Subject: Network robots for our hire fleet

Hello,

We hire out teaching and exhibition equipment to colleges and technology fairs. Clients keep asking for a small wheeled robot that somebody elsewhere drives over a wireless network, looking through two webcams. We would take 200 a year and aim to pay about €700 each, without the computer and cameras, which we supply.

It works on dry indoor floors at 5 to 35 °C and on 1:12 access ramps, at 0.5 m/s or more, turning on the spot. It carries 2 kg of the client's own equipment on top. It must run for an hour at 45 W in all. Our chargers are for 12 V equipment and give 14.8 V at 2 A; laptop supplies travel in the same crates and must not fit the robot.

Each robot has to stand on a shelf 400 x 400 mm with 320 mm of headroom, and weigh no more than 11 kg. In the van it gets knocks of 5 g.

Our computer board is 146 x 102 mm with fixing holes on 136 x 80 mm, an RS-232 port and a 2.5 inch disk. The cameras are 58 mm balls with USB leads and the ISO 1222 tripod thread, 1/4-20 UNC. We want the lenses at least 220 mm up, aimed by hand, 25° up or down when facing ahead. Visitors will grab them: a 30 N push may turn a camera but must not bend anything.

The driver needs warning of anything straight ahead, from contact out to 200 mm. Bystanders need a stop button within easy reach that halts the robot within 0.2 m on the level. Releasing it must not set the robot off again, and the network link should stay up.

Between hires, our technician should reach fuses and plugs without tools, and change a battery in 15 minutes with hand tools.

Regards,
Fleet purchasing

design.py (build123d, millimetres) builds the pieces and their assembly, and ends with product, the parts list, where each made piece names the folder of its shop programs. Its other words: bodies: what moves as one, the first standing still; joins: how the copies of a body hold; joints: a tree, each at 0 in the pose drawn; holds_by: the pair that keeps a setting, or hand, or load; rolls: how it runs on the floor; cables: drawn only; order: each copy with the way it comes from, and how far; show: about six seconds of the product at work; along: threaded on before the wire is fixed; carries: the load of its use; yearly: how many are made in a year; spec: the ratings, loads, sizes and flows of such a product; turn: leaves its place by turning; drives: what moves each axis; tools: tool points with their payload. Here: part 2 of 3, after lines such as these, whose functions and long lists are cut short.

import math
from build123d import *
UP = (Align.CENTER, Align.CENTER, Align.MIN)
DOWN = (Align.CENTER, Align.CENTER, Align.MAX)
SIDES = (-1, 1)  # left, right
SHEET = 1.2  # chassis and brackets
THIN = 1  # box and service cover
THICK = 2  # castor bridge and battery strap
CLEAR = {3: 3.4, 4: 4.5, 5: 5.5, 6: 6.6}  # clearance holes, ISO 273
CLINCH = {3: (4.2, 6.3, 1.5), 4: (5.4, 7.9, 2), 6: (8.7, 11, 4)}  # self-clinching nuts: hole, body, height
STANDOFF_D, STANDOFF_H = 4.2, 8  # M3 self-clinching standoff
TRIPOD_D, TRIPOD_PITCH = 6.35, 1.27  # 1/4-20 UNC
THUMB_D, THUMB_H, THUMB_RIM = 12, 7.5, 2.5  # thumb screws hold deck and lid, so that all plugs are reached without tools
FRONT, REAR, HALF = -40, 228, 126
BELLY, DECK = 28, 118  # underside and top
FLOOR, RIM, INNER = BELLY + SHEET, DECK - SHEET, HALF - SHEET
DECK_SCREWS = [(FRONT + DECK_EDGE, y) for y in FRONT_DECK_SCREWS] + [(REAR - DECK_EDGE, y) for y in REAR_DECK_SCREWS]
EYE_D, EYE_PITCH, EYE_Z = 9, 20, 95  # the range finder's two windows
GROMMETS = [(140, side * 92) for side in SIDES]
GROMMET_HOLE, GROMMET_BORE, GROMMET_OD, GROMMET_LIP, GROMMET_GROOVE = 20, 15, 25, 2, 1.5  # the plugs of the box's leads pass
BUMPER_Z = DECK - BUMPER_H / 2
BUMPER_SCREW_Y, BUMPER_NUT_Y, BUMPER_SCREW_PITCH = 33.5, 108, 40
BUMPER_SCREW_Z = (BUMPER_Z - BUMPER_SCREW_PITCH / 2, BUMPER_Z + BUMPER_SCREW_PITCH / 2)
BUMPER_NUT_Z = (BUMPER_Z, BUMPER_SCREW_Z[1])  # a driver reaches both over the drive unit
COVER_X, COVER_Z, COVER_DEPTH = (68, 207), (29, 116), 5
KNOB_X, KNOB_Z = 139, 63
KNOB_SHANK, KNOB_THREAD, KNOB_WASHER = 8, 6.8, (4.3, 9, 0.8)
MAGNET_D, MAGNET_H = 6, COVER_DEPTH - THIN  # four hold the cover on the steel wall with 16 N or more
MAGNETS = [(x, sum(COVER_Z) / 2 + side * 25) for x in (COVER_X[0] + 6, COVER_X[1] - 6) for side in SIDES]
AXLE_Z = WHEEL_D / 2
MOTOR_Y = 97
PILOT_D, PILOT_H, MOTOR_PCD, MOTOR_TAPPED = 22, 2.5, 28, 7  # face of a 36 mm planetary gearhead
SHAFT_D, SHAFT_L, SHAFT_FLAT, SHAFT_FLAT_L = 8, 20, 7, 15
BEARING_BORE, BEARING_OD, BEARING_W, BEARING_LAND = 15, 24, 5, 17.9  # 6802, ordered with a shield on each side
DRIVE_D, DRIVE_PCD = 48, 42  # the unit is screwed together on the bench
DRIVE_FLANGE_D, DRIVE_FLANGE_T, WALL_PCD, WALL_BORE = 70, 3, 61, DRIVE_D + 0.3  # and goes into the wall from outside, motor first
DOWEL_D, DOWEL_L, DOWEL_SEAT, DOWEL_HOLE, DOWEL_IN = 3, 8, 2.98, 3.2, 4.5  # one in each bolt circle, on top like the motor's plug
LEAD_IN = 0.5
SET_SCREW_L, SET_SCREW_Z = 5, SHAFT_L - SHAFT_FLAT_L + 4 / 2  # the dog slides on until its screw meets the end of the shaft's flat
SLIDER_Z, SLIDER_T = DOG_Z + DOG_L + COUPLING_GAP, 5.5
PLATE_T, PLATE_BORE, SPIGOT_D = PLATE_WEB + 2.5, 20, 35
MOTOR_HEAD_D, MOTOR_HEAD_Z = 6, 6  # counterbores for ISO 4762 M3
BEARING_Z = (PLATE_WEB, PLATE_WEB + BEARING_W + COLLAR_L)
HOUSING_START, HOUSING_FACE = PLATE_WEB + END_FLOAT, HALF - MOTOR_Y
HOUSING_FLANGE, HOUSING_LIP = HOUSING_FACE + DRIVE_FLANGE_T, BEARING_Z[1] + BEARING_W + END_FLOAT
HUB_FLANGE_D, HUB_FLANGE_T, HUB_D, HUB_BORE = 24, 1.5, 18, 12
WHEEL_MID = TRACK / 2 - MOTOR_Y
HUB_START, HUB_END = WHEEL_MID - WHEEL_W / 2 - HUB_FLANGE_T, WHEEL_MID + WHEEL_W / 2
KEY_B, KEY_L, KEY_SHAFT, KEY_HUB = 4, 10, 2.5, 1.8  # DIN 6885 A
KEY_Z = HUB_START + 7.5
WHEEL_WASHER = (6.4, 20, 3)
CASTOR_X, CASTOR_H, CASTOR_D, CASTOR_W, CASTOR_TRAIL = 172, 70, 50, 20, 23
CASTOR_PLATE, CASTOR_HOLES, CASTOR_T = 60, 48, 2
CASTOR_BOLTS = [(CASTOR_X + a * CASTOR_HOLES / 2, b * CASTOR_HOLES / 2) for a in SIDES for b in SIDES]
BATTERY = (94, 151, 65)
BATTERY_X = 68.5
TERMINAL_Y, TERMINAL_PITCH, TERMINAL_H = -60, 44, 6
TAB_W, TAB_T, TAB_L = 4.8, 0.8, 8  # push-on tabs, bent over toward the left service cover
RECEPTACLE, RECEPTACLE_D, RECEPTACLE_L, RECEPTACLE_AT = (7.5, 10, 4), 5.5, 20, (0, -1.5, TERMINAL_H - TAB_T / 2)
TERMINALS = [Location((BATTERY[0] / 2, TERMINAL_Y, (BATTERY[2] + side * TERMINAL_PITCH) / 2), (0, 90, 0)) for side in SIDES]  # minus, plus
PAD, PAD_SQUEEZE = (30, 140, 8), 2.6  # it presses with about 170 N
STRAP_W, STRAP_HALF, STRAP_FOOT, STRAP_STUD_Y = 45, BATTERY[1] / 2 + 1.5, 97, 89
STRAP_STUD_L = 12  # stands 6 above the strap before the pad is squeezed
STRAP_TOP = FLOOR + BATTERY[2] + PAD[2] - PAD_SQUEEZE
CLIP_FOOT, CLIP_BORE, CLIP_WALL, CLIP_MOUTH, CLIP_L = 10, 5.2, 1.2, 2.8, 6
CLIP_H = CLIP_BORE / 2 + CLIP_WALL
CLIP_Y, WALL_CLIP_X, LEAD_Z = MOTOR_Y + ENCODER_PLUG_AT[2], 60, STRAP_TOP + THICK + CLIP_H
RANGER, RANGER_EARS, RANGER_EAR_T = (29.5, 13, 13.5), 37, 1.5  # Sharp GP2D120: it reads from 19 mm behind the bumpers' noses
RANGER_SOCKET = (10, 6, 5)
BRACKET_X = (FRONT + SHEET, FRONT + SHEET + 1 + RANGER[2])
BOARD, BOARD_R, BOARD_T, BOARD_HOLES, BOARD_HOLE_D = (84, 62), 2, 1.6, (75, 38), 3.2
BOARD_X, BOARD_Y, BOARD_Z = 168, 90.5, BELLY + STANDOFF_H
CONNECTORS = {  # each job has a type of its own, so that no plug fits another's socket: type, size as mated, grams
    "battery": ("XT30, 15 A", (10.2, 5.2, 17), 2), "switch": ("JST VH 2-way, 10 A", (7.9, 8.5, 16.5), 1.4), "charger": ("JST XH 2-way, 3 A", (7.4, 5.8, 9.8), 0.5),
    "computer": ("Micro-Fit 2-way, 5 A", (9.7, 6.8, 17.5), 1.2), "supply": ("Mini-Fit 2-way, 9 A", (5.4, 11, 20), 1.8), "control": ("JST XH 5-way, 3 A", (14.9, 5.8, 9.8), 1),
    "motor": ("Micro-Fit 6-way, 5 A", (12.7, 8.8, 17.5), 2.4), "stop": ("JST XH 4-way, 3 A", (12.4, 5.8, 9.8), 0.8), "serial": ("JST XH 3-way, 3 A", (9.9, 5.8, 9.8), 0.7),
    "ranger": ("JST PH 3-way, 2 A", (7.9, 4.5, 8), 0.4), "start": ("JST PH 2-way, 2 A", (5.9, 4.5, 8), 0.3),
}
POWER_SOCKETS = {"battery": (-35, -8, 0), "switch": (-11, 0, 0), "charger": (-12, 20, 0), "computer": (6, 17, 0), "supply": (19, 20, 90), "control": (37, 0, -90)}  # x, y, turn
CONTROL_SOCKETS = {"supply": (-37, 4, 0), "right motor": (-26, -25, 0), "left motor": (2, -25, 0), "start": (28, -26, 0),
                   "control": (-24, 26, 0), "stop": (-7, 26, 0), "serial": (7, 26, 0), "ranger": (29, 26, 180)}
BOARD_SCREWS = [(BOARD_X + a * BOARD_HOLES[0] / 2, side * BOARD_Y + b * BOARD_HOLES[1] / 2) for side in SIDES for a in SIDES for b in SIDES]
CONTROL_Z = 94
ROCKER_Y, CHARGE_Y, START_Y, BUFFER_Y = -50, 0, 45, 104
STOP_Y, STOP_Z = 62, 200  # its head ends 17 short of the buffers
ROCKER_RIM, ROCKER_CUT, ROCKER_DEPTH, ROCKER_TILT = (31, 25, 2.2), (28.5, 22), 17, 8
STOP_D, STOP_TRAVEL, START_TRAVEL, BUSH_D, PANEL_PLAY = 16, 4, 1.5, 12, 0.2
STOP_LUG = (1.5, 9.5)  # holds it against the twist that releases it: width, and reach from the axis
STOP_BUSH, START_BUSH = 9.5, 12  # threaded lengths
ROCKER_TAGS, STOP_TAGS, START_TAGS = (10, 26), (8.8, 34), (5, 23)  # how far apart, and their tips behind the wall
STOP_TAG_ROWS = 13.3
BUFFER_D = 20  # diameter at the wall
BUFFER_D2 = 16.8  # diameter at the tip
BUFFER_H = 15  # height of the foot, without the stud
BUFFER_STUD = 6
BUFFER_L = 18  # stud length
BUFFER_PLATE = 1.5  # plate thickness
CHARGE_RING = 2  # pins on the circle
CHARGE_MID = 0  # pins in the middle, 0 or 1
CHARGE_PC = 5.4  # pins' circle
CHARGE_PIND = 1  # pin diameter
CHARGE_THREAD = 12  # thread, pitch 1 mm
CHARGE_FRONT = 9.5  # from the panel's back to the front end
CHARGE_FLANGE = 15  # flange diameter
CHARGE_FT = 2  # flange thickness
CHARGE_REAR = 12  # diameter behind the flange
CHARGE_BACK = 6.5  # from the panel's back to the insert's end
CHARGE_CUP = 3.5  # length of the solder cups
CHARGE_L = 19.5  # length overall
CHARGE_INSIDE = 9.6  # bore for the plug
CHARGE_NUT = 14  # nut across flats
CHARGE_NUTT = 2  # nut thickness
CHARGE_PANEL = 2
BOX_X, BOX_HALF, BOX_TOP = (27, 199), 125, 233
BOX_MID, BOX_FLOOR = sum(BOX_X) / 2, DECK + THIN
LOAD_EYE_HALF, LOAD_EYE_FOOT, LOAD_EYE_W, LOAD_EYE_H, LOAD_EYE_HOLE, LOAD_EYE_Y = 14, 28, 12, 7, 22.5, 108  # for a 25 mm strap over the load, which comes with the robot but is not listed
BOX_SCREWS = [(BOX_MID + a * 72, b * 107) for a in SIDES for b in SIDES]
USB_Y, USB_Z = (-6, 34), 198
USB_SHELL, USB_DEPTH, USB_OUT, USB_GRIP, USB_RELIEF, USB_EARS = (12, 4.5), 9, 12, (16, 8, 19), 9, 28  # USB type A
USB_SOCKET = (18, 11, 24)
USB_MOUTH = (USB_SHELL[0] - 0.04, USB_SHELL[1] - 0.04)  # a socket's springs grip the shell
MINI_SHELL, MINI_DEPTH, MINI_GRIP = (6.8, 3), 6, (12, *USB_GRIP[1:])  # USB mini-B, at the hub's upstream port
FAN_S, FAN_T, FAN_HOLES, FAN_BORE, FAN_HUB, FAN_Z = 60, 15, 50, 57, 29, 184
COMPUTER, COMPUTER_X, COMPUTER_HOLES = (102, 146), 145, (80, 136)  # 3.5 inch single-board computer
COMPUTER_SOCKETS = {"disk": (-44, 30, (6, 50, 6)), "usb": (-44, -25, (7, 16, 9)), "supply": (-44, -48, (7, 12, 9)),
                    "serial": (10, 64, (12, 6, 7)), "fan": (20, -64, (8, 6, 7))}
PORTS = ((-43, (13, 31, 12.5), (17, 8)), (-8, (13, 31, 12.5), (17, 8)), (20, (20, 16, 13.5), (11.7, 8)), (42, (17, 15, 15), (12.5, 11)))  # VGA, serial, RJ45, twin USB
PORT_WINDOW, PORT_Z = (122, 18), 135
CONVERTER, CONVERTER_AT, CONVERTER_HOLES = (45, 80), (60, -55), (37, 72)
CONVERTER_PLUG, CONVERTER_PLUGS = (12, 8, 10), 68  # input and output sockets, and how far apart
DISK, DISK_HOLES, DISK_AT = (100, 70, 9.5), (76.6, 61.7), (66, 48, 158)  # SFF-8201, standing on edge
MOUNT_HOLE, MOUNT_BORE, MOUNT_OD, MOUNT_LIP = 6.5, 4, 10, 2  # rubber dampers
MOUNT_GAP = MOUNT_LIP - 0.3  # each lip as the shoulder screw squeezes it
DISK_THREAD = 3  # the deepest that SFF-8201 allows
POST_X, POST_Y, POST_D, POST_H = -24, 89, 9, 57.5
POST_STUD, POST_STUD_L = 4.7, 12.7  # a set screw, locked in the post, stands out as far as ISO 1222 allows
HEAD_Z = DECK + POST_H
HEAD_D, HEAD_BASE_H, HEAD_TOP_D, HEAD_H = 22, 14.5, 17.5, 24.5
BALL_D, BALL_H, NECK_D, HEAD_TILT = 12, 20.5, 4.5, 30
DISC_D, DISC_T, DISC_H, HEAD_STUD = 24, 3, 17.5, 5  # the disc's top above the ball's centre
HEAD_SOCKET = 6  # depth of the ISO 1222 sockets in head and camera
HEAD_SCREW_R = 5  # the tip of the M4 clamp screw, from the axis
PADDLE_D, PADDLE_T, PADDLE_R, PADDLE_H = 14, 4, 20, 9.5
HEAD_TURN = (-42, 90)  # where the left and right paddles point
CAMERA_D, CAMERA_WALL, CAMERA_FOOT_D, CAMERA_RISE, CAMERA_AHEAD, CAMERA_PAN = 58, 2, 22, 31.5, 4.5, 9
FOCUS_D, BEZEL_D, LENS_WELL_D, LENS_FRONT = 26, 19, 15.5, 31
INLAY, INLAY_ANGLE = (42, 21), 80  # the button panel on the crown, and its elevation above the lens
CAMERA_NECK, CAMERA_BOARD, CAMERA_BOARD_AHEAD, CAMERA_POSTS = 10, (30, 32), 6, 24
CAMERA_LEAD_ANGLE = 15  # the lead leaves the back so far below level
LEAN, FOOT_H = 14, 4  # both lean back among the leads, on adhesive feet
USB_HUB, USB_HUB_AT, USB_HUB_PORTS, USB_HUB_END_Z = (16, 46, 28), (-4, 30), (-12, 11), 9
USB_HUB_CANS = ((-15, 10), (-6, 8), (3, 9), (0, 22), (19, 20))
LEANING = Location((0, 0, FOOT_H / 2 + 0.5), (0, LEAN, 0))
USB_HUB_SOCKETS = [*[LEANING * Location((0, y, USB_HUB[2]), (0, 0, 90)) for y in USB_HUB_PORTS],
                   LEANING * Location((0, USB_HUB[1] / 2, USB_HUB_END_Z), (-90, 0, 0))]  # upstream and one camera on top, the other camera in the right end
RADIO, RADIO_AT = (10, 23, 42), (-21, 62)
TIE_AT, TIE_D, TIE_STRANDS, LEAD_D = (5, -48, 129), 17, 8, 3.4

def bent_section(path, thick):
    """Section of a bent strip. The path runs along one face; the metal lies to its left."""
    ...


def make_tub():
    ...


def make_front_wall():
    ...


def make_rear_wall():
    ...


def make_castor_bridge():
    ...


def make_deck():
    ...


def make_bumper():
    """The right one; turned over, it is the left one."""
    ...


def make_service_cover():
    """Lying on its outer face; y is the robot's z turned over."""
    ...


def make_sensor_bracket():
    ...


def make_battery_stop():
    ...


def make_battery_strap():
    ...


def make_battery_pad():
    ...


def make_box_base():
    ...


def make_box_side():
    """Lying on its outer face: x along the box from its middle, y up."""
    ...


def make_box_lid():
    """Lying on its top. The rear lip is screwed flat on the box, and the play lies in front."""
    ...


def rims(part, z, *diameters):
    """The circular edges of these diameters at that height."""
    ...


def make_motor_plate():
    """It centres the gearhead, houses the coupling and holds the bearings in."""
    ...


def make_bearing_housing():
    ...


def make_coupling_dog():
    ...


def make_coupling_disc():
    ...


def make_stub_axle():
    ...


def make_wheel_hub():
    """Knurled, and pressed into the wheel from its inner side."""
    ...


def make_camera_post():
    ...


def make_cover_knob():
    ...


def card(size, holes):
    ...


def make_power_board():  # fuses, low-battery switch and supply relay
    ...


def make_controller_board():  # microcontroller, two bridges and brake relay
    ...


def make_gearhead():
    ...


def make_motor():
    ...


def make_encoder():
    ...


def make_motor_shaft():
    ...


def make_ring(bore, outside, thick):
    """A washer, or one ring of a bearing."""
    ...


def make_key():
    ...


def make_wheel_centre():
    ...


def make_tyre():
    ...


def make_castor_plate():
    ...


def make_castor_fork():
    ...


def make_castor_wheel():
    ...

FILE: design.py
# ================================================================ Bought: ball head and webcam
def make_head_body():
    """The paddle screw lies at +x, the slot at -x."""
    lean = math.radians(HEAD_TILT)
    mouth = [(NECK_D / 2 + 0.05) / math.cos(lean) + h * math.tan(lean) for h in (0, HEAD_H - BALL_H)]
    with BuildPart() as body:
        Cylinder(HEAD_D / 2, HEAD_BASE_H, align=UP)
        chamfer(body.edges().filter_by(GeomType.CIRCLE), 1)
        Cylinder(HEAD_TOP_D / 2, HEAD_H, align=UP)
        fillet(rims(body, HEAD_H, HEAD_TOP_D), 2)
        Cylinder(TRIPOD_D / 2, HEAD_SOCKET, align=UP, mode=Mode.SUBTRACT)  # 1/4-20 UNC
        with Locations((0, 0, BALL_H)):
            Sphere(BALL_D / 2, mode=Mode.SUBTRACT)
            Cone(*mouth, HEAD_H - BALL_H, align=UP, mode=Mode.SUBTRACT)
        with BuildSketch(Plane.YZ):  # lets the neck lie flat
            with Locations((0, BALL_H + BALL_D / 2)):
                SlotCenterToCenter(BALL_D, NECK_D + 0.7, rotation=90)
        extrude(amount=-HEAD_D, mode=Mode.SUBTRACT)
        with Locations(Location((HEAD_SCREW_R, 0, PADDLE_H), (0, 90, 0))):
            Cylinder(4 / 2, HEAD_D, align=UP, mode=Mode.SUBTRACT)
    return body.part


def make_head_screw():
    """It wedges the cup inside the body up against the ball."""
    with BuildPart() as screw:
        with Locations(Location((HEAD_SCREW_R, 0, PADDLE_H), (0, 90, 0))):
            Cylinder(4 / 2, PADDLE_R - HEAD_SCREW_R, align=UP)
        with Locations(Location((HEAD_D / 2 + 0.5, 0, PADDLE_H), (0, 90, 0))):
            Cylinder(3, PADDLE_R - HEAD_D / 2 - 0.5, align=UP)
        with Locations((PADDLE_R + 1, 0, PADDLE_H)):
            Box(PADDLE_T, PADDLE_T / 2, 0.65 * PADDLE_D)  # flat end inside the paddle
    return screw.part


def make_head_paddle():
    with BuildPart() as paddle:
        with Locations(Location((PADDLE_R, 0, PADDLE_H), (90, 0, 0))):
            Cylinder(PADDLE_D / 2, PADDLE_T)
        fillet(paddle.edges().filter_by(GeomType.CIRCLE), 1.2)
        add(make_head_screw(), mode=Mode.SUBTRACT)
    return paddle.part


def make_head_ball():
    with BuildPart() as ball:
        Sphere(BALL_D / 2 - 0.02)
        Cylinder(NECK_D / 2, DISC_H, align=UP)
        with Locations((0, 0, DISC_H)):
            Cylinder(DISC_D / 2, DISC_T, align=DOWN)
            Cylinder(TRIPOD_D / 2, HEAD_STUD, align=UP)  # 1/4-20 UNC
        with Locations((0, 0, DISC_H - DISC_T)):
            Cone(NECK_D / 2, 4.5, 3, align=DOWN)
        chamfer(rims(ball, DISC_H, DISC_D) + rims(ball, DISC_H - DISC_T, DISC_D) + rims(ball, DISC_H + HEAD_STUD, TRIPOD_D), 0.6)
    return ball.part


def toward(elevation, distance):
    """A plane on the webcam that faces outward, so many degrees up and back from the lens, which looks along -x."""
    c, s = math.cos(math.radians(elevation)), math.sin(math.radians(elevation))
    return Plane((-distance * c, 0, distance * s), (s, 0, c), (-c, 0, s))


def make_camera_panel():
    r = CAMERA_D / 2
    with BuildPart() as panel:
        Sphere(r, rotation=(90, 0, 0))
        Sphere(r - 0.8, rotation=(90, 0, 0), mode=Mode.SUBTRACT)
        with BuildSketch(toward(INLAY_ANGLE, 0)):
            Ellipse(INLAY[0] / 2, INLAY[1] / 2)
        extrude(amount=CAMERA_D, mode=Mode.INTERSECT)
        with BuildSketch(toward(64, r - 0.7)):  # snapshot button
            Ellipse(5.5, 4)
        extrude(amount=1.3)
        with Locations(toward(45, r - 0.7)):  # lamp
            Cylinder(1.5, 1.1, align=UP)
    return panel.part


def make_camera_shell():
    r = CAMERA_D / 2
    with BuildPart() as pocket:
        with BuildSketch(toward(INLAY_ANGLE, 0)):
            Ellipse(INLAY[0] / 2 + 0.2, INLAY[1] / 2 + 0.2)
        extrude(amount=CAMERA_D)
        Sphere(r - 0.8, rotation=(90, 0, 0), mode=Mode.SUBTRACT)
    with BuildPart() as shell:
        Sphere(r, rotation=(0, -90, 0))
        Sphere(r - CAMERA_WALL, rotation=(0, -90, 0), mode=Mode.SUBTRACT)
        add(pocket.part, mode=Mode.SUBTRACT)
        with Locations(toward(0, 0)):
            Cylinder(BEZEL_D / 2, r, align=UP, mode=Mode.SUBTRACT)
        with Locations(toward(0, LENS_FRONT - 5)):  # seat of the focus ring
            Cylinder(FOCUS_D / 2, 5, align=UP, mode=Mode.SUBTRACT)
        with Locations(*[(0, side * (r + 20.8), 0) for side in SIDES]):  # dimples at the sides
            Sphere(22, rotation=(90, 0, 0), mode=Mode.SUBTRACT)
        with BuildSketch(toward(-35, r - 3)):  # microphone
            SlotOverall(9, 2, rotation=90)
        extrude(amount=4, mode=Mode.SUBTRACT)
        with Locations((CAMERA_AHEAD, 0, -CAMERA_RISE)):
            Box(CAMERA_NECK, CAMERA_NECK, CAMERA_NECK, align=UP, mode=Mode.SUBTRACT)
        with Locations(toward(180 + CAMERA_LEAD_ANGLE, r - 4)):
            Cylinder(2, 5, align=UP, mode=Mode.SUBTRACT)
        with Locations(toward(0, CAMERA_BOARD_AHEAD)):  # posts and screws for the board
            with GridLocations(0, CAMERA_POSTS, 1, 2):
                Cylinder(2, 31.2, align=DOWN)
                Cylinder(1, BOARD_T, align=UP)
                with Locations((0, 0, BOARD_T)):
                    Cylinder(2, 1.4, align=UP)
    return shell.part


def make_camera_foot():
    with BuildPart() as collar:  # the shell's halves close round the square neck under it
        with Locations((CAMERA_AHEAD, 0, -CAMERA_RISE)):
            Box(CAMERA_NECK + 5, CAMERA_NECK + 5, CAMERA_NECK, align=UP)
        Sphere(CAMERA_D / 2 - CAMERA_WALL - 0.02, rotation=(90, 0, 0), mode=Mode.INTERSECT)
    with BuildPart() as foot:
        with Locations((CAMERA_AHEAD, 0, -CAMERA_RISE)):
            Cylinder(CAMERA_FOOT_D / 2, 5, align=UP)
        Sphere(CAMERA_D / 2 + 0.02, rotation=(90, 0, 0), mode=Mode.SUBTRACT)
        with Locations((CAMERA_AHEAD, 0, -CAMERA_RISE)):
            Box(CAMERA_NECK, CAMERA_NECK, CAMERA_NECK, align=UP)
        add(collar.part)
        with Locations((CAMERA_AHEAD, 0, -CAMERA_RISE)):
            Cylinder(TRIPOD_D / 2, HEAD_SOCKET, align=UP, mode=Mode.SUBTRACT)  # 1/4-20 UNC
    return foot.part


def make_focus_ring():
    with BuildPart() as ring:
        with Locations(toward(0, LENS_FRONT - 5)):
            Cylinder(FOCUS_D / 2, 4.5, align=UP)
        fillet(ring.edges().filter_by(GeomType.CIRCLE).sort_by(Axis.X)[0], 2.5)
        with Locations(toward(0, 0)):
            Cylinder(BEZEL_D / 2 + 0.02, CAMERA_D, align=UP, mode=Mode.SUBTRACT)
    return ring.part


def make_lens_bezel():
    with BuildPart() as bezel:
        with Locations(toward(0, LENS_FRONT)):
            Cylinder(BEZEL_D / 2, 2, align=DOWN)
            Cylinder(LENS_WELL_D / 2, 2, align=DOWN, mode=Mode.SUBTRACT)
        fillet(bezel.edges().filter_by(GeomType.CIRCLE).group_by(Axis.X)[0], 0.6)
    return bezel.part


def make_camera_lens():
    with BuildPart() as lens:
        with Locations(toward(0, LENS_FRONT - 2)):
            Cylinder(BEZEL_D / 2, 7, align=DOWN)
            Cylinder(14 / 2, LENS_FRONT - 2 - CAMERA_BOARD_AHEAD - BOARD_T, align=DOWN)  # holder for M12 x 0.5
            Cone(4, LENS_WELL_D / 2, 4, align=DOWN, mode=Mode.SUBTRACT)
        with Locations(toward(0, LENS_FRONT - 10)):
            Sphere(5)
    return lens.part


def make_camera_board():
    with BuildPart() as board:
        with BuildSketch(toward(0, CAMERA_BOARD_AHEAD)):
            RectangleRounded(*CAMERA_BOARD, 3)
            with GridLocations(0, CAMERA_POSTS, 1, 2):
                Circle(1, mode=Mode.SUBTRACT)
        extrude(amount=BOARD_T)
        with Locations(toward(0, CAMERA_BOARD_AHEAD)):
            Box(10, 10, 1.4, align=DOWN)
    return board.part


# ================================================================ Bought: electrics
def make_battery():
    with BuildPart() as battery:
        Box(*BATTERY, align=UP)
        fillet(battery.edges().filter_by(Axis.X), 3)
        with BuildSketch(Plane((BATTERY[0] / 2 - 12, 0, BATTERY[2] / 2), (0, 1, 0), (1, 0, 0))):  # joint of case and top
            Rectangle(*BATTERY[1:])
            RectangleRounded(BATTERY[1] - 1, BATTERY[2] - 1, 3, mode=Mode.SUBTRACT)
        extrude(amount=1, mode=Mode.SUBTRACT)
        with Locations(*TERMINALS):
            add(make_battery_tab(), mode=Mode.SUBTRACT)
    return battery.part


def make_battery_tab():
    with BuildPart() as tab:
        Box(TAB_W, TAB_T, 2 * TERMINAL_H)
        with Locations((0, -TAB_L / 2, TERMINAL_H)):
            Box(TAB_W, TAB_L, TAB_T, align=DOWN)
        with Locations((0, 0, -TERMINAL_H)):
            Box(7, 7, TERMINAL_H / 2, align=UP)  # its post, potted in the top
    return tab.part


def make_receptacle():
    """Its mouth lies on y = 0, and its lead leaves along -y."""
    behind = (Align.CENTER, Align.MAX, Align.CENTER)
    with BuildPart() as receptacle:
        Box(*RECEPTACLE, align=behind)
        fillet(receptacle.edges().filter_by(Axis.Y), 1)
        with BuildSketch(Plane.XZ.offset(RECEPTACLE[1])):  # sleeve over the crimp
            Circle(RECEPTACLE_D / 2)
        extrude(amount=RECEPTACLE_L - RECEPTACLE[1])
        Box(TAB_W, TAB_L, TAB_T - 0.04, align=behind, mode=Mode.SUBTRACT)  # its springs grip the tab
    return receptacle.part


def make_connector(name):
    """A board's socket with its plug in it, as one."""
    wide, deep, high = CONNECTORS[name][1]
    with BuildPart() as connector:
        Box(wide, deep, 0.6 * high, align=UP)
        with Locations((0, 0.5)):
            Box(wide - 1, deep - 2, high, align=UP)
        chamfer(connector.edges().group_by(Axis.Z)[-1], 0.4)
        with Locations((0, -deep / 2)):  # key and latch
            Box(0.4 * wide, 2, 0.9 * high, align=(Align.CENTER, Align.MIN, Align.MIN))
    return connector.part


def make_range_finder():
    """Its back lies on z = 0, and it looks along z."""
    with BuildPart() as ranger:
        with BuildSketch():
            SlotCenterToCenter(RANGER_EARS, 7.5)
            with GridLocations(RANGER_EARS, 0, 2, 1):
                Circle(BOARD_HOLE_D / 2, mode=Mode.SUBTRACT)
        extrude(amount=RANGER_EAR_T)
        Box(*RANGER[:2], RANGER[2] - 6, align=UP)
        Box(RANGER[0], EYE_D + 1, RANGER[2], align=UP)
        with Locations((0, 0, RANGER[2])):
            with GridLocations(EYE_PITCH, 0, 2, 1):
                Cylinder(3.5, 2, align=DOWN, mode=Mode.SUBTRACT)
        with Locations((0, -(RANGER[1] + RANGER_SOCKET[1]) / 2, 1)):
            Box(*RANGER_SOCKET, align=UP)  # keyed three-way socket
    return ranger.part


def make_rocker_housing():
    with BuildPart() as housing:
        Box(*ROCKER_RIM, align=UP)
        fillet(housing.edges().filter_by(Axis.Z), 1)
        Box(ROCKER_CUT[0] - 0.3, ROCKER_CUT[1] - 0.3, ROCKER_DEPTH, align=DOWN)
        with BuildSketch(Plane.XZ):  # snap wedges
            end = ROCKER_CUT[0] / 2 - 0.2
            Polygon((end, -SHEET), (end, -0.65 * ROCKER_DEPTH), (end + 0.75, -SHEET - 0.6), align=None)
            mirror(about=Plane.YZ)
        extrude(amount=0.22 * ROCKER_CUT[1], both=True)
        with Locations((0, 0, -5.5)):
            Box(ROCKER_CUT[0] - 2.3, ROCKER_CUT[1] - 1.7, ROCKER_DEPTH, align=UP, mode=Mode.SUBTRACT)
        with Locations(Location((0, 0, ROCKER_RIM[2] / 2), (90, 0, 0))):
            Cylinder(0.65, ROCKER_CUT[1] - 0.8, mode=Mode.SUBTRACT)
        with Locations((0, 0, -ROCKER_DEPTH), (ROCKER_TAGS[0], 0, -ROCKER_DEPTH)):
            Box(0.8, 6.3, ROCKER_TAGS[1] - ROCKER_DEPTH, align=DOWN)
    return housing.part


def make_rocker():
    r, slope = ROCKER_CUT[0] / 2 - 1.3, math.tan(math.radians(ROCKER_TILT))
    with BuildPart() as rocker:
        with BuildSketch(Plane.XZ):
            Circle(r)
            Polygon((0, 1.4), (-r, 1.4 + r * slope), (-r, -2), (r, -2), (r, 1.4 + r * slope), align=None, mode=Mode.INTERSECT)
        extrude(amount=ROCKER_CUT[1] / 2 - 1, both=True)
        Cylinder(0.6, ROCKER_CUT[1] - 0.9, rotation=(90, 0, 0))
    return rocker.part


def make_stop_body():
    with BuildPart() as body:
        Cylinder(10, 5, align=UP)
        fillet(body.edges().group_by(Axis.Z)[-1], 1.2)
        Cylinder(STOP_D / 2, STOP_BUSH, align=DOWN)
        Box(*STOP_LUG, THIN - 0.2, align=(Align.CENTER, Align.MIN, Align.MAX))
        with Locations((0, 0, 5)):
            Cylinder(6.7, STOP_TRAVEL + 0.8, align=DOWN, mode=Mode.SUBTRACT)
    return body.part


def make_stop_head():
    with BuildPart() as head:
        with Locations((0, 0, 27)):
            Cylinder(15, 14, align=DOWN)
        fillet(head.edges().group_by(Axis.Z)[-1], 7)
        fillet(head.edges().group_by(Axis.Z)[0], 1.5)
        with Locations((0, 0, 4.2)):
            Cylinder(6.6, 20, align=UP)
    return head.part


def make_stop_contacts():
    with BuildPart() as contacts:
        with Locations((0, 0, -STOP_BUSH)):
            Box(20, 20, 6, align=DOWN)
            fillet(contacts.edges().filter_by(Axis.Z), 2)
            Box(17.5, 17.8, 18.5, align=DOWN)
        with Locations((0, 0, -STOP_TAGS[1])):
            with GridLocations(STOP_TAGS[0], STOP_TAG_ROWS, 2, 2):
                Box(2.8, 0.5, 6, align=UP)
    return contacts.part


def make_start_body():
    with BuildPart() as body:
        Cylinder(7, 1.5, align=UP)
        chamfer(body.edges().sort_by(Axis.Z)[-1], 0.8)
        Cylinder(BUSH_D / 2, START_BUSH, align=DOWN)
        Cylinder(BUSH_D / 2 - 1, 18, align=DOWN)
        with Locations((0, 0, -START_TAGS[1])):
            with GridLocations(START_TAGS[0], 0, 2, 1):
                Box(0.5, 2.2, 5, align=UP)
        with Locations((0, 0, -1 - START_TRAVEL)):
            Cylinder(4.6, 9, align=UP, mode=Mode.SUBTRACT)
    return body.part


def make_start_button():
    with BuildPart() as button:
        with Locations((0, 0, -1)):
            Cylinder(4.5, 2.8, align=UP)
        fillet(button.edges().sort_by(Axis.Z)[-1], 0.25)
    return button.part


def make_charge_shell():
    with BuildPart() as shell:
        with BuildSketch(Plane.XY.offset(-CHARGE_BACK)):
            Circle(CHARGE_REAR / 2)
        extrude(amount=CHARGE_BACK)
        with BuildSketch(Plane.XY.offset(-CHARGE_FT)):
            Circle(CHARGE_FLANGE / 2)
        extrude(amount=CHARGE_FT)
        with BuildSketch():
            Circle(CHARGE_THREAD / 2)
        extrude(amount=CHARGE_FRONT)
        chamfer(shell.faces().sort_by(Axis.Z)[-1].edges(), 0.4)
        Cylinder(CHARGE_INSIDE / 2, 3 * CHARGE_L, mode=Mode.SUBTRACT)
        with Locations((0, CHARGE_INSIDE / 2, 0)):  # the slot for the plug's key
            Box(2.2, 1.2, CHARGE_FRONT + 1, align=(Align.CENTER, Align.CENTER, Align.MIN), mode=Mode.SUBTRACT)
    return shell.part


def make_charge_insert():
    with BuildPart() as insert:
        with Locations((0, 0, -CHARGE_BACK)):
            Cylinder(CHARGE_INSIDE / 2 - 0.03, CHARGE_BACK + 1, align=(Align.CENTER, Align.CENTER, Align.MIN))
        with PolarLocations(CHARGE_PC / 2, CHARGE_RING, start_angle=90 + 180 / CHARGE_RING):
            Cylinder(CHARGE_PIND / 2 + 0.03, 3 * CHARGE_L, mode=Mode.SUBTRACT)
        if CHARGE_MID:
            Cylinder(CHARGE_PIND / 2 + 0.03, 3 * CHARGE_L, mode=Mode.SUBTRACT)
    return insert.part


def make_charge_pins():
    with BuildPart() as pins:
        with BuildSketch(Plane.XY.offset(-CHARGE_BACK - CHARGE_CUP)) as ends:
            with PolarLocations(CHARGE_PC / 2, CHARGE_RING, start_angle=90 + 180 / CHARGE_RING):
                Circle(CHARGE_PIND / 2)
            if CHARGE_MID:
                Circle(CHARGE_PIND / 2)
        extrude(amount=CHARGE_L - 2)
        chamfer(pins.faces().group_by(Axis.Z)[-1].edges(), 0.2 * CHARGE_PIND)
        with BuildSketch(Plane.XY.offset(-CHARGE_BACK - CHARGE_CUP)):  # hollow ends for the solder
            with PolarLocations(CHARGE_PC / 2, CHARGE_RING, start_angle=90 + 180 / CHARGE_RING):
                Circle(0.32 * CHARGE_PIND)
            if CHARGE_MID:
                Circle(0.32 * CHARGE_PIND)
        extrude(amount=CHARGE_CUP - 0.5, mode=Mode.SUBTRACT)
    return pins.part


def make_charge_nut():
    with BuildPart() as nut:
        with BuildSketch(Plane.XY.offset(2)):
            RegularPolygon(CHARGE_NUT / 2, 6, major_radius=False)
            Circle(CHARGE_THREAD / 2 + 0.04, mode=Mode.SUBTRACT)
        extrude(amount=CHARGE_NUTT)
    return nut.part


def make_buffer_stud():
    with BuildPart() as stud:
        with Locations((0, 0, BUFFER_L / 2)):
            Cylinder(BUFFER_STUD / 2, BUFFER_L)
        chamfer(stud.edges().group_by(Axis.Z)[-1], BUFFER_STUD * 0.1)
        with Locations((0, 0, -BUFFER_PLATE / 2)):
            Cylinder(BUFFER_D / 2 - 1, BUFFER_PLATE)
    return stud.part


def make_buffer_foot():
    with BuildPart() as foot:
        with Locations((0, 0, -BUFFER_H / 2)):
            Cone(BUFFER_D2 / 2, BUFFER_D / 2, BUFFER_H)
        fillet(foot.edges().group_by(Axis.Z)[0], 0.06 * BUFFER_D)
        with Locations((0, 0, -BUFFER_PLATE / 2)):
            Cylinder(BUFFER_D / 2 - 1, BUFFER_PLATE, mode=Mode.SUBTRACT)  # rubber reaches round the plate's edge
    return foot.part


def make_grommet(hole, bore, outside, lip, groove):
    with BuildPart() as grommet:
        with Locations((0, 0, 0), (0, 0, -groove - lip)):
            Cylinder(outside / 2, lip, align=UP)
        fillet(grommet.edges().filter_by(GeomType.CIRCLE), 0.4 * lip)
        Cylinder(hole / 2, groove, align=DOWN)
        Hole(bore / 2)
        fillet(rims(grommet, lip, bore) + rims(grommet, -groove - lip, bore), 0.2 * lip)
    return grommet.part


def make_lead_clip():
    """The lead runs along x."""
    with BuildPart() as clip:
        with BuildSketch():
            RectangleRounded(CLIP_FOOT, CLIP_FOOT, 1)
        extrude(amount=CLIP_WALL - 0.2)
        with BuildSketch(Plane.YZ):
            with Locations((0, CLIP_H)):
                Circle(CLIP_H - 0.1)
                Circle(CLIP_BORE / 2, mode=Mode.SUBTRACT)
                Rectangle(CLIP_MOUTH, CLIP_H, align=(Align.CENTER, Align.MIN), mode=Mode.SUBTRACT)
        extrude(amount=CLIP_L / 2, both=True)
    return clip.part


def make_computer():
    edge = COMPUTER[0] / 2
    with BuildPart() as board:
        add(card(COMPUTER, COMPUTER_HOLES))
        with Locations((0, 0, BOARD_T)):
            for x, y, size in ((-22, -35, (30, 40, 2.5)), (-12, 50, (32, 16, 4)), *COMPUTER_SOCKETS.values()):
                with Locations((x, y)):  # memory, chip set and sockets
                    Box(*size, align=UP)
            with Locations((edge - 9, 58), (edge - 22, -52), (-30, -60), (-22, -60)):
                Cylinder(3, 8, align=UP)
    return board.part


def make_computer_ports():
    with BuildPart() as ports:
        Box(4, PORT_WINDOW[0] - 4, 1, align=(Align.MAX, Align.CENTER, Align.MIN))
        for y, (deep, wide, high), mouth in PORTS:
            with Locations((0, y, high / 2)):
                Box(deep, wide, high, align=(Align.MAX, Align.CENTER, Align.CENTER))
                Box(14, *mouth, mode=Mode.SUBTRACT)
    return ports.part


def make_cooler():
    with BuildPart() as cooler:
        Box(42, 45, 3, align=UP)
        with GridLocations(0, 4, 1, 12):
            Box(42, 1, 22, align=UP)
    return cooler.part


def make_converter():
    with BuildPart() as converter:
        add(card(CONVERTER, CONVERTER_HOLES))
        with Locations((0, 0, BOARD_T)):
            Box(28, 26, 12, align=UP)
            with GridLocations(14, 42, 2, 2):
                Cylinder(5, 16, align=UP)
            with GridLocations(0, CONVERTER_PLUGS, 1, 2):
                Box(*CONVERTER_PLUG, align=UP)
    return converter.part


def make_disk():
    with BuildPart() as disk:
        Box(*DISK, align=UP)
        fillet(disk.edges().filter_by(Axis.Z), 2)
        with GridLocations(*DISK_HOLES, 2, 2):
            Cylinder(3 / 2, 4, align=UP, mode=Mode.SUBTRACT)
        with Locations((8, 0, DISK[2])):
            Cylinder(30, 0.4, align=DOWN, mode=Mode.SUBTRACT)
    return disk.part


def make_fan_frame():
    with BuildPart() as frame:
        with BuildSketch():
            RectangleRounded(FAN_S, FAN_S, 4)
            Circle(FAN_BORE / 2, mode=Mode.SUBTRACT)
            with GridLocations(FAN_HOLES, FAN_HOLES, 2, 2):
                Circle(4.3 / 2, mode=Mode.SUBTRACT)
        extrude(amount=FAN_T)
        with BuildSketch():
            Circle(FAN_HUB / 2)
            with PolarLocations((FAN_BORE + FAN_HUB) / 4, 3, -90):
                Rectangle((FAN_BORE - FAN_HUB) / 2 + 1.5, 3.8)
        extrude(amount=2.4)
        Cylinder(1.5, FAN_T - 4, align=UP)
    return frame.part


def make_fan_rotor():
    low, high = 2.8, FAN_T - 0.5
    with BuildPart() as rotor:
        with Locations((0, 0, low)):
            Cylinder(FAN_HUB / 2, high - low, align=UP)
            Cylinder(1.55, FAN_T - 4 - low + 0.1, align=UP, mode=Mode.SUBTRACT)
        with PolarLocations(FAN_HUB / 2 - 2, 7):
            with Locations(Location((0, 0, (low + high) / 2), (40, 0, 0))):
                Box((FAN_BORE - FAN_HUB) / 2 + 0.3, 14, 0.9, align=(Align.MIN, Align.CENTER, Align.CENTER))
    return rotor.part


def make_usb_socket():
    """Panel socket: its face lies on z = 0, its body behind it."""
    with BuildPart() as socket:
        with BuildSketch():
            SlotCenterToCenter(USB_EARS, 9)
            with GridLocations(USB_EARS, 0, 2, 1):
                Circle(3 / 2, mode=Mode.SUBTRACT)
        extrude(amount=-7)
        Box(*USB_SOCKET, align=DOWN)
        Box(*USB_MOUTH, USB_DEPTH - THIN, align=DOWN, mode=Mode.SUBTRACT)
    return socket.part


def make_usb_shell():
    """The plug points along -z, and the socket's mouth lies on z = 0."""
    with BuildPart() as shell:
        with Locations((0, 0, -USB_DEPTH)):
            Box(*USB_SHELL, USB_OUT, align=UP)
            with Locations((0, 1, 0)):
                Box(11.4, 1.9, USB_DEPTH - 1, align=UP, mode=Mode.SUBTRACT)
    return shell.part


def mini_section(grow=0):
    with BuildSketch() as section:
        Rectangle(*MINI_SHELL)
        chamfer(section.vertices().group_by(Axis.Y)[0], 1)
        if grow:
            offset(amount=grow, kind=Kind.INTERSECTION)
    return section.sketch


def make_mini_shell():
    with BuildPart() as shell:
        extrude(Plane.XY.offset(-MINI_DEPTH) * mini_section(), MINI_DEPTH + USB_OUT - USB_DEPTH)
        extrude(Plane.XY.offset(-MINI_DEPTH) * mini_section(-0.4), MINI_DEPTH - 1, mode=Mode.SUBTRACT)
    return shell.part


def make_usb_grip(size):
    with BuildPart() as grip:
        with Locations((0, 0, USB_OUT - USB_DEPTH)):
            Box(*size, align=UP)
        fillet(grip.edges().filter_by(Axis.Z), 2.4)
        fillet(grip.edges().group_by(Axis.Z)[-1], 1)
        with Locations((0, 0, USB_OUT - USB_DEPTH + size[2])):
            Cone(3.2, 2.2, USB_RELIEF, align=UP)
    return grip.part


def make_hub_works():
    with BuildPart() as works:
        with Locations(LEANING * Pos(0, 0, FOOT_H)):
            Box(1.2, USB_HUB[1] - 3, USB_HUB[2] - 2 * FOOT_H, align=UP)
        with Locations(*[LEANING * Location((0, y, z), (0, -90, 0)) for y, z in USB_HUB_CANS]):  # capacitors
            Cylinder(2.5, USB_HUB[0] / 2, align=UP)
        for socket, (wide, high) in zip(USB_HUB_SOCKETS, (MINI_SHELL, USB_SHELL, USB_SHELL)):
            with Locations(socket):
                Box(wide + 1, high + 1, USB_DEPTH + 4, align=DOWN)
        extrude(USB_HUB_SOCKETS[0] * mini_section(-0.02), -MINI_DEPTH, mode=Mode.SUBTRACT)
        with Locations(*USB_HUB_SOCKETS[1:]):
            Box(*USB_MOUTH, USB_DEPTH, align=DOWN, mode=Mode.SUBTRACT)
    return works.part


def make_hub_case():
    with BuildPart() as case:
        with Locations(LEANING):
            Box(*USB_HUB, align=UP)
        fillet(case.edges(), 2)
        with BuildSketch():  # foot
            RectangleRounded(USB_HUB[0] + 3, USB_HUB[1] + 1, 2)
        extrude(amount=FOOT_H + 1)
        with Locations(LEANING * Pos(0, 0, FOOT_H)):
            Box(USB_HUB[0] - 3, USB_HUB[1] - 3, USB_HUB[2] - FOOT_H - 1.5, align=UP, mode=Mode.SUBTRACT)
        with Locations(*[LEANING * Location((0, y, z), (0, -90, 0)) for y, z in USB_HUB_CANS]):
            Cylinder(2.7, USB_HUB[0], align=UP, mode=Mode.SUBTRACT)
        for socket, (wide, high) in zip(USB_HUB_SOCKETS, (MINI_SHELL, USB_SHELL, USB_SHELL)):
            with Locations(socket):
                Box(wide + 1, high + 1, USB_DEPTH + 4, align=DOWN, mode=Mode.SUBTRACT)
    return case.part


def make_radio():
    with BuildPart() as radio:
        with Locations(LEANING):
            Box(*RADIO, align=UP)
        fillet(radio.edges(), 2)
        with Locations(*[LEANING * Pos(-RADIO[0] / 2, 0, z) for z in range(10, 35, 6)]):  # cooling grooves
            Box(1.6, RADIO[1] - 9, 2, mode=Mode.SUBTRACT)
        with BuildSketch():  # foot
            RectangleRounded(RADIO[0] + 3, RADIO[1] + 1, 2)
        extrude(amount=FOOT_H + 1)
    return radio.part


def make_cable_tie():
    with BuildPart() as tie:
        Cylinder(TIE_D / 2 + 1, 2.5)
        with Locations((TIE_D / 2 + 1.8, 0, 0)):
            Box(3.6, 5, 4.7)
        Hole(TIE_D / 2)
    return tie.part


# ================================================================ Bought: fasteners
def make_screw(kind, d, length):
    """The face that bears on the work lies on z = 0, and the shank points to -z."""
    with BuildPart() as screw:
        Cylinder(d / 2, length, align=DOWN)
        chamfer(screw.edges().group_by(Axis.Z)[0], 0.12 * d)
        if kind == "ISO7045":
            wide, high = {3: (5.6, 2.4), 4: (8, 3.1)}[d]
            Cylinder(wide / 2, high, align=UP)
            fillet(rims(screw, high, wide), 0.55 * high)
            with Locations((0, 0, high)):
                for angle in (0, 90):
                    Box(0.9 * d, 0.22 * d, 0.6 * high, rotation=(0, 0, angle), align=DOWN, mode=Mode.SUBTRACT)
        elif kind == "ISO4017":
            with BuildSketch():
                RegularPolygon(5, 6, major_radius=False)
            extrude(amount=4)
            with Locations((0, 0, 4)):
                Cone(5 + 1.7 * (4 + length), 5, 4 + length, align=DOWN, mode=Mode.INTERSECT)
        else:
            high, key = {"ISO7380": (0.55 * d, {3: 2, 4: 2.5, 5: 3, 6: 4}[d]), "ISO4762": (d, 2.5), "ISO4026": (0, 2)}[kind]
            if kind == "ISO7380":
                wide = {3: 5.7, 4: 7.6, 5: 9.5, 6: 10.5}[d]
                with BuildSketch(Plane.XZ):
                    with BuildLine():
                        Polyline((0.65 * key, high), (0, high), (0, 0), (wide / 2, 0), (wide / 2, 0.15 * high))
                        RadiusArc((wide / 2, 0.15 * high), (0.65 * key, high), -0.6 * wide)
                    make_face()
                revolve(axis=Axis.Z)
            if kind == "ISO4762":
                Cylinder(5.5 / 2, high, align=UP)
                chamfer(rims(screw, high, 5.5), 0.25)
            with BuildSketch(Plane.XY.offset(high)):
                RegularPolygon(key / 2, 6, major_radius=False)
            extrude(amount=-0.4 * d, mode=Mode.SUBTRACT)
    return screw.part


def make_nut(d, flats, high):
    with BuildPart() as nut:
        with BuildSketch():
            RegularPolygon(flats / 2, 6, major_radius=False)
            Circle(d / 2, mode=Mode.SUBTRACT)
        extrude(amount=high)
    return nut.part


def make_clinch_nut(d):
    hole, body, high = CLINCH[d]
    with BuildPart() as nut:
        Cylinder(body / 2, high, align=UP)
        Cylinder(hole / 2, 0.9, align=DOWN)
        Hole(d / 2)
    return nut.part


def make_lock_nut(d, flats, body, high):
    with BuildPart() as nut:
        add(make_nut(d, flats, body))
        with Locations((0, 0, body)):
            Cone(0.47 * flats, 0.4 * flats, high - body, align=UP)
        Hole(d / 2)
    return nut.part


def make_disk_screw():
    shoulder = SHEET + 2 * MOUNT_GAP
    with BuildPart() as screw:
        Cylinder(MOUNT_OD / 2 - 0.5, 1.5, align=UP)
        fillet(screw.edges().group_by(Axis.Z)[-1], 0.8)
        Cylinder(MOUNT_BORE / 2, shoulder, align=DOWN)
        Cylinder(3 / 2, shoulder + DISK_THREAD, align=DOWN)
        with Locations((0, 0, 1.5)):
            for angle in (0, 90):
                Box(3, 0.7, 1.6, rotation=(0, 0, angle), align=DOWN, mode=Mode.SUBTRACT)
    return screw.part


def make_thumb_screw(d, length):
    """It bears on its collar, which lifts the knurled rim to where fingers reach it."""
    with BuildPart() as screw:
        Cylinder(d / 2, length, align=DOWN)
        chamfer(screw.edges().group_by(Axis.Z)[0], 0.12 * d)
        Cylinder(d, THUMB_H, align=UP)
        with Locations((0, 0, THUMB_H)):
            Cylinder(THUMB_D / 2, THUMB_RIM, align=DOWN)
        chamfer(rims(screw, THUMB_H, THUMB_D), LEAD_IN)
    return screw.part


def make_load_eye():
    """The strap runs through it along y."""
    with BuildPart() as eye:
        section = bent_section([(-LOAD_EYE_FOOT, 0), (-LOAD_EYE_HALF, 0), (-LOAD_EYE_HALF, LOAD_EYE_H), (LOAD_EYE_HALF, LOAD_EYE_H), (LOAD_EYE_HALF, 0), (LOAD_EYE_FOOT, 0)], THICK)
        extrude(Plane.XZ * section, LOAD_EYE_W / 2, both=True)
        with BuildSketch():
            with GridLocations(2 * LOAD_EYE_HOLE, 0, 2, 1):
                Circle(CLEAR[4] / 2)
        extrude(amount=THICK, mode=Mode.SUBTRACT)
    return eye.part


def make_magnet():
    with BuildPart() as magnet:
        Cylinder(MAGNET_D / 2, MAGNET_H, align=UP)
        chamfer(magnet.edges().filter_by(GeomType.CIRCLE), 0.15)
    return magnet.part


def make_stud(d, length):
    with BuildPart() as stud:
        Cylinder(d / 2, length, align=UP)
        chamfer(stud.edges().group_by(Axis.Z)[-1], 0.12 * d)
    return stud.part


def make_tripod_stud():
    with BuildPart() as stud:
        Cylinder(TRIPOD_D / 2, POST_STUD_L, align=DOWN)
        chamfer(stud.edges().filter_by(GeomType.CIRCLE), LEAD_IN)
        with BuildSketch():
            RegularPolygon(TRIPOD_D / 4, 6, major_radius=False)  # for a 1/8 inch key
        extrude(amount=-3, mode=Mode.SUBTRACT)
    return stud.part


def make_dowel():
    with BuildPart() as dowel:
        Cylinder(DOWEL_D / 2, DOWEL_L, align=UP)
        chamfer(dowel.edges().filter_by(GeomType.CIRCLE), 0.1 * DOWEL_D)
    return dowel.part


# ================================================================ Places
PX, NX, PY, NY, PZ, NZ = (1, 0, 0), (-1, 0, 0), (0, 1, 0), (0, -1, 0), (0, 0, 1), (0, 0, -1)


def facing(point, way):
    """At that point with z along way; y is up if the way is level."""
    return Location(Plane(point, PX if way[2] else (-way[1], way[0], 0), way))


def bolt_circle(d):
    return [(round(d / 2 * math.cos(a), 3), round(d / 2 * math.sin(a), 3)) for a in (math.radians(45 + 90 * k) for k in range(4))]


def on_board(side, sockets):
    return {name: Location((BOARD_X + x, side * BOARD_Y + y, BOARD_Z + BOARD_T), (0, 0, turn)) for name, (x, y, turn) in sockets.items()}


DRIVES = [facing((0, side * MOTOR_Y, AXLE_Z), (0, side, 0)) for side in SIDES]
MOTOR_BOLTS, PLATE_BOLTS, WALL_BOLTS = bolt_circle(MOTOR_PCD), bolt_circle(DRIVE_PCD), bolt_circle(WALL_PCD)
DOWELS = [(0, DRIVE_PCD / 2, PLATE_T - DOWEL_IN), (0, WALL_PCD / 2, HOUSING_FLANGE - DOWEL_L)]
POWER, CONTROL = on_board(-1, POWER_SOCKETS), on_board(1, CONTROL_SOCKETS)
COVERS = [Location(), Location((sum(COVER_X), 0, 0), (0, 0, 180))]
HEADS = [Location((POST_X, side * POST_Y, HEAD_Z), (0, 0, turn)) for side, turn in zip(SIDES, HEAD_TURN)]
BALLS = [Location((POST_X, side * POST_Y, HEAD_Z + BALL_H), (0, 0, CAMERA_PAN)) for side in SIDES]
CAMERAS = [ball * Pos(-CAMERA_AHEAD, 0, DISC_H + CAMERA_RISE) for ball in BALLS]

ROCKER, START = (facing((REAR, y, CONTROL_Z), PX) for y in (ROCKER_Y, START_Y))
BUFFERS = [facing((REAR, side * BUFFER_Y, CONTROL_Z), NX) for side in SIDES]
CHARGE, STOP = facing((REAR - SHEET, CHARGE_Y, CONTROL_Z), PX), facing((BOX_X[1], STOP_Y, STOP_Z), PX)
BEHIND = Pos(0, 0, -SHEET) * Rot(180, 0, 0)  # a panel nut
FAN = facing((BOX_X[1] - THIN, 0, FAN_Z), NX)
FAN_BOLTS = [(a * FAN_HOLES / 2, b * FAN_HOLES / 2) for a in SIDES for b in SIDES]
DISK_BACK = facing(DISK_AT, NX)
DISK_BOLTS = [(a * DISK_HOLES[0] / 2, b * DISK_HOLES[1] / 2) for a in SIDES for b in SIDES]
USB_HUB_FOOT = Pos(*USB_HUB_AT, DECK)
PLUGS = [facing((BOX_X[0], y, USB_Z), NX) for y in USB_Y] + [USB_HUB_FOOT * socket for socket in USB_HUB_SOCKETS[1:]]
MINI_PLUG = USB_HUB_FOOT * USB_HUB_SOCKETS[0]
TABS = [Pos(BATTERY_X, 0, FLOOR) * terminal for terminal in TERMINALS]
RECEPTACLES = [tab * Pos(RECEPTACLE_AT) for tab in TABS]
USB_SOCKETS = [facing((BOX_X[0] + THIN, y, USB_Z), NX) for y in USB_Y]
CLIPS = [*[Pos(BATTERY_X, side * CLIP_Y, STRAP_TOP + THICK) for side in SIDES], facing((WALL_CLIP_X, INNER, LEAD_Z), NY)]
BUMPER_NUTS = [(side * BUMPER_NUT_Y, z) for side in SIDES for z in BUMPER_NUT_Z]

if __name__ == "__main__":
    bumper, box_side, post, tripod_stud = make_bumper(), make_box_side(), make_camera_post(), make_tripod_stud()
    housing, motor_plate, axle, hub, key = make_bearing_housing(), make_motor_plate(), make_stub_axle(), make_wheel_hub(), make_key()
    dog, slider, dowel = make_coupling_dog(), make_coupling_disc(), make_dowel()
    gearhead, motor, encoder, motor_shaft = make_gearhead(), make_motor(), make_encoder(), make_motor_shaft()
    inner_ring, outer_ring = make_ring(BEARING_BORE, BEARING_LAND, BEARING_W), make_ring(BEARING_LAND + 0.4, BEARING_OD, BEARING_W)
    wheel_centre, tyre, wheel_washer = make_wheel_centre(), make_tyre(), make_ring(*WHEEL_WASHER)
    head_body, head_screw, head_paddle, head_ball = make_head_body(), make_head_screw(), make_head_paddle(), make_head_ball()
    shell, panel, foot, focus_ring = make_camera_shell(), make_camera_panel(), make_camera_foot(), make_focus_ring()
    bezel, lens, camera_board = make_lens_bezel(), make_camera_lens(), make_camera_board()
    usb_socket, usb_shell, usb_grip, tab = make_usb_socket(), make_usb_shell(), make_usb_grip(USB_GRIP), make_battery_tab()
    receptacle, connector = make_receptacle(), {name: make_connector(name) for name in CONNECTORS}
    cover, knob, buffer, buffer_stud = make_service_cover(), make_cover_knob(), make_buffer_foot(), make_buffer_stud()
    clinch3, clinch4, clinch6, standoff = *map(make_clinch_nut, (3, 4, 6)), make_ring(3, STANDOFF_D, STANDOFF_H)
    stud3, stud4, washer4 = make_stud(3, 8), make_stud(4, STRAP_STUD_L), make_ring(*KNOB_WASHER)
    lock_nut3, lock_nut4, nut4 = make_lock_nut(3, 5.5, 2.4, 4), make_lock_nut(4, 7, 3.2, 5), make_nut(4, 7, 3.2)
    pan3, pan4_long = make_screw("ISO7045", 3, 6), make_screw("ISO7045", 4, 20)
    button3_short, button3, button3_long = (make_screw("ISO7380", 3, length) for length in (5, 6, 20))
    button4, button4_long = make_screw("ISO7380", 4, 6), make_screw("ISO7380", 4, 8)
    button5, button6 = make_screw("ISO7380", 5, 16), make_screw("ISO7380", 6, 10)
    cap3, set_screw, wheel_bolt = make_screw("ISO4762", 3, 12), make_screw("ISO4026", 4, SET_SCREW_L), make_screw("ISO4017", 6, 12)
    grommet = make_grommet(GROMMET_HOLE, GROMMET_BORE, GROMMET_OD, GROMMET_LIP, GROMMET_GROOVE)
    disk_mount = make_grommet(MOUNT_HOLE, MOUNT_BORE, MOUNT_OD, MOUNT_LIP, SHEET)
    disk_screw, magnet, clip = make_disk_screw(), make_magnet(), make_lead_clip()
    thumb3, thumb4, load_eye = make_thumb_screw(3, 5), make_thumb_screw(4, 6), make_load_eye()
    cover_face = -HALF - COVER_DEPTH

    assembly = Compound(children=[
        Location() * make_tub(),  # Tub-1
        facing((FRONT, 0, 0), PX) * make_front_wall(),  # Front wall-1
        facing((REAR, 0, 0), NX) * make_rear_wall(),  # Rear wall-1
        Location() * make_castor_bridge(),  # Castor bridge-1
        Pos(0, 0, RIM) * make_deck(),  # Deck-1
        *[Pos(x, y, RIM - SHEET) * Rot(180, 0, 0) * clinch4 for x, y in DECK_SCREWS],  # Deck nut
        *[Pos(x, y, DECK) * thumb4 for x, y in DECK_SCREWS],  # Deck screw
        *[Pos(x, y, DECK) * grommet for x, y in GROMMETS],  # Grommet
        *[Location((0, 0, BUMPER_Z), (turn, 0, 0)) * bumper for turn in (180, 0)],  # Bumper
        *[facing((FRONT + SHEET, side * BUMPER_SCREW_Y, BUMPER_SCREW_Z[0]), PX) * clinch3 for side in SIDES],  # Wall nut
        *[facing((FRONT - SHEET, side * BUMPER_SCREW_Y, z), NX) * pan3 for z in BUMPER_SCREW_Z for side in SIDES],  # Brass screw
        *[facing((FRONT - SHEET, y, z), NX) * clinch3 for y, z in BUMPER_NUTS],  # Bumper nut
        *[facing((FRONT + SHEET, y, z), PX) * button3_short for y, z in BUMPER_NUTS],  # Bumper screw
        *[place * Pos(0, 0, SHEET) * clinch6 for place in BUFFERS],  # Buffer nut
        *[place * buffer_stud for place in BUFFERS],  # Buffer stud
        *[place * buffer for place in BUFFERS],  # Buffer
        *[place * Location((0, cover_face, 0), (-90, 0, 0)) * cover for place in COVERS],  # Service cover
        *[place * facing((x, cover_face + THIN, z), PY) * magnet for place in COVERS for x, z in MAGNETS],  # Cover magnet
        *[place * facing((KNOB_X, cover_face + THIN, KNOB_Z), PY) * washer4 for place in COVERS],  # Knob washer
        *[place * facing((KNOB_X, cover_face + THIN + KNOB_WASHER[2], KNOB_Z), PY) * lock_nut4 for place in COVERS],  # Knob nut
        *[place * facing((KNOB_X, cover_face, KNOB_Z), NY) * knob for place in COVERS],  # Cover knob

        *[drive * housing for drive in DRIVES],  # Bearing housing
        *[drive * motor_plate for drive in DRIVES],  # Motor plate
        *[drive * gearhead for drive in DRIVES],  # Gearhead
        *[drive * motor for drive in DRIVES],  # Motor
        *[drive * encoder for drive in DRIVES],  # Encoder
        *[drive * motor_shaft for drive in DRIVES],  # Motor shaft
        *[drive * Pos(x, y, MOTOR_HEAD_Z) * cap3 for drive in DRIVES for x, y in MOTOR_BOLTS],  # Motor screw
        *[drive * Pos(x, y, HOUSING_FLANGE) * button3_long for drive in DRIVES for x, y in PLATE_BOLTS],  # Plate screw
        *[drive * Pos(x, y, HOUSING_FLANGE) * button4_long for drive in DRIVES for x, y in WALL_BOLTS],  # Drive screw
        *[drive * Pos(x, y, HOUSING_FACE) * BEHIND * clinch4 for drive in DRIVES for x, y in WALL_BOLTS],  # Drive nut
        *[drive * Pos(*at) * dowel for drive in DRIVES for at in DOWELS],  # Dowel
        *[drive * dog for drive in DRIVES],  # Coupling dog
        *[drive * Pos(0, 0, SLIDER_Z) * slider for drive in DRIVES],  # Coupling disc
        *[drive * axle for drive in DRIVES],  # Stub axle
        *[drive * Pos(0, 0, z) * inner_ring for drive in DRIVES for z in BEARING_Z],  # Inner ring
        *[drive * Pos(0, 0, z) * outer_ring for drive in DRIVES for z in BEARING_Z],  # Outer ring
        *[drive * Location((0, SHAFT_FLAT - SHAFT_D / 2 + SET_SCREW_L, SET_SCREW_Z), (-90, 0, 0)) * set_screw for drive in DRIVES],  # Set screw
        *[drive * Location(Plane((0, HUB_BORE / 2 - KEY_SHAFT, KEY_Z), PZ, PY)) * key for drive in DRIVES],  # Key
        *[drive * Rot(0, 0, 90) * hub for drive in DRIVES],  # Wheel hub
        *[drive * Pos(0, 0, WHEEL_MID) * wheel_centre for drive in DRIVES],  # Wheel centre
        *[drive * Pos(0, 0, WHEEL_MID) * tyre for drive in DRIVES],  # Tyre
        *[drive * Pos(0, 0, HUB_END) * wheel_washer for drive in DRIVES],  # Wheel washer
        *[drive * Pos(0, 0, HUB_END + WHEEL_WASHER[2]) * wheel_bolt for drive in DRIVES],  # Wheel bolt

        Pos(CASTOR_X, 0, CASTOR_H) * make_castor_plate(),  # Castor plate-1
        Pos(CASTOR_X, 0, CASTOR_H) * make_castor_fork(),  # Castor fork-1
        facing((CASTOR_X + CASTOR_TRAIL, 0, CASTOR_D / 2), PY) * make_castor_wheel(),  # Castor wheel-1
        *[Pos(x, y, CASTOR_H + THICK) * clinch6 for x, y in CASTOR_BOLTS],  # Castor nut
        *[facing((x, y, CASTOR_H - CASTOR_T), NZ) * button6 for x, y in CASTOR_BOLTS],  # Castor screw

        Pos(BATTERY_X, 0, FLOOR) * make_battery(),  # Battery-1
        *[place * tab for place in TABS],  # Battery tab
        *[place * receptacle for place in RECEPTACLES],  # Tab receptacle
        Location() * make_battery_stop(),  # Battery stop-1
        Pos(BATTERY_X, 0, STRAP_TOP - PAD[2]) * make_battery_pad(),  # Battery pad-1
        Pos(BATTERY_X, 0, 0) * make_battery_strap(),  # Battery strap-1
        *[Pos(BATTERY_X, side * STRAP_STUD_Y, BELLY) * stud4 for side in SIDES],  # Strap stud
        *[Pos(BATTERY_X, side * STRAP_STUD_Y, FLOOR + THICK) * lock_nut4 for side in SIDES],  # Strap nut
        *[place * clip for place in CLIPS],  # Lead clip
        Location() * make_sensor_bracket(),  # Sensor bracket-1
        *[facing((BRACKET_X[0] + SHEET, side * BUMPER_SCREW_Y, BUMPER_SCREW_Z[1]), PX) * clinch3 for side in SIDES],  # Bracket nut
        facing((BRACKET_X[1], 0, EYE_Z), NX) * make_range_finder(),  # Range finder-1
        *[facing((BRACKET_X[1] + SHEET, side * RANGER_EARS / 2, EYE_Z), PX) * clinch3 for side in SIDES],  # Sensor nut
        *[facing((BRACKET_X[1] - RANGER_EAR_T, side * RANGER_EARS / 2, EYE_Z), NX) * pan3 for side in SIDES],  # Sensor screw
        Pos(BOARD_X, -BOARD_Y, BOARD_Z) * make_power_board(),  # Power board-1
        Pos(BOARD_X, BOARD_Y, BOARD_Z) * make_controller_board(),  # Controller board-1
        *[Pos(x, y, BELLY) * standoff for x, y in BOARD_SCREWS],  # Board standoff
        *[Pos(x, y, BOARD_Z + BOARD_T) * pan3 for x, y in BOARD_SCREWS],  # Board screw
        POWER["battery"] * connector["battery"],  # Battery connector-1
        POWER["switch"] * connector["switch"],  # Switch connector-1
        POWER["charger"] * connector["charger"],  # Charger connector-1
        POWER["computer"] * connector["computer"],  # Computer connector-1
        *[board["supply"] * connector["supply"] for board in (POWER, CONTROL)],  # Supply connector
        *[board["control"] * connector["control"] for board in (POWER, CONTROL)],  # Control connector
        *[CONTROL[name] * connector["motor"] for name in ("left motor", "right motor")],  # Motor connector
        CONTROL["stop"] * connector["stop"],  # Stop connector-1
        CONTROL["serial"] * connector["serial"],  # Serial connector-1
        CONTROL["ranger"] * connector["ranger"],  # Ranger connector-1
        CONTROL["start"] * connector["start"],  # Start connector-1
        ROCKER * make_rocker_housing(),  # Main switch-1
        ROCKER * Location((0, 0, ROCKER_RIM[2] / 2), (0, ROCKER_TILT, 0)) * make_rocker(),  # Main switch rocker-1
        STOP * make_stop_body(),  # Stop button-1
        STOP * make_stop_head(),  # Stop button head-1
        STOP * Location((0, 0, -THIN), (180, 0, 0)) * make_nut(STOP_D, 19, 4),  # Stop button nut-1
        STOP * make_stop_contacts(),  # Stop button contacts-1
        START * make_start_body(),  # Start button-1
        START * make_start_button(),  # Start button cap-1
        START * BEHIND * make_nut(BUSH_D, 14, 3),  # Start button nut-1
        CHARGE * make_charge_shell(),  # Charge socket-1
        CHARGE * make_charge_insert(),  # Charge socket insert-1
        CHARGE * make_charge_pins(),  # Charge socket pins-1
        CHARGE * Pos(0, 0, SHEET - CHARGE_PANEL) * make_charge_nut(),  # Charge socket nut-1

        Location() * make_box_base(),  # Box base-1
        *[facing((BOX_MID, side * BOX_HALF, 0), (0, -side, 0)) * box_side for side in SIDES],  # Box side
        Location((0, 0, BOX_TOP + THIN), (180, 0, 0)) * make_box_lid(),  # Box lid-1
        *[facing((x, y, RIM), NZ) * clinch4 for x, y in BOX_SCREWS[2:]],  # Box nut
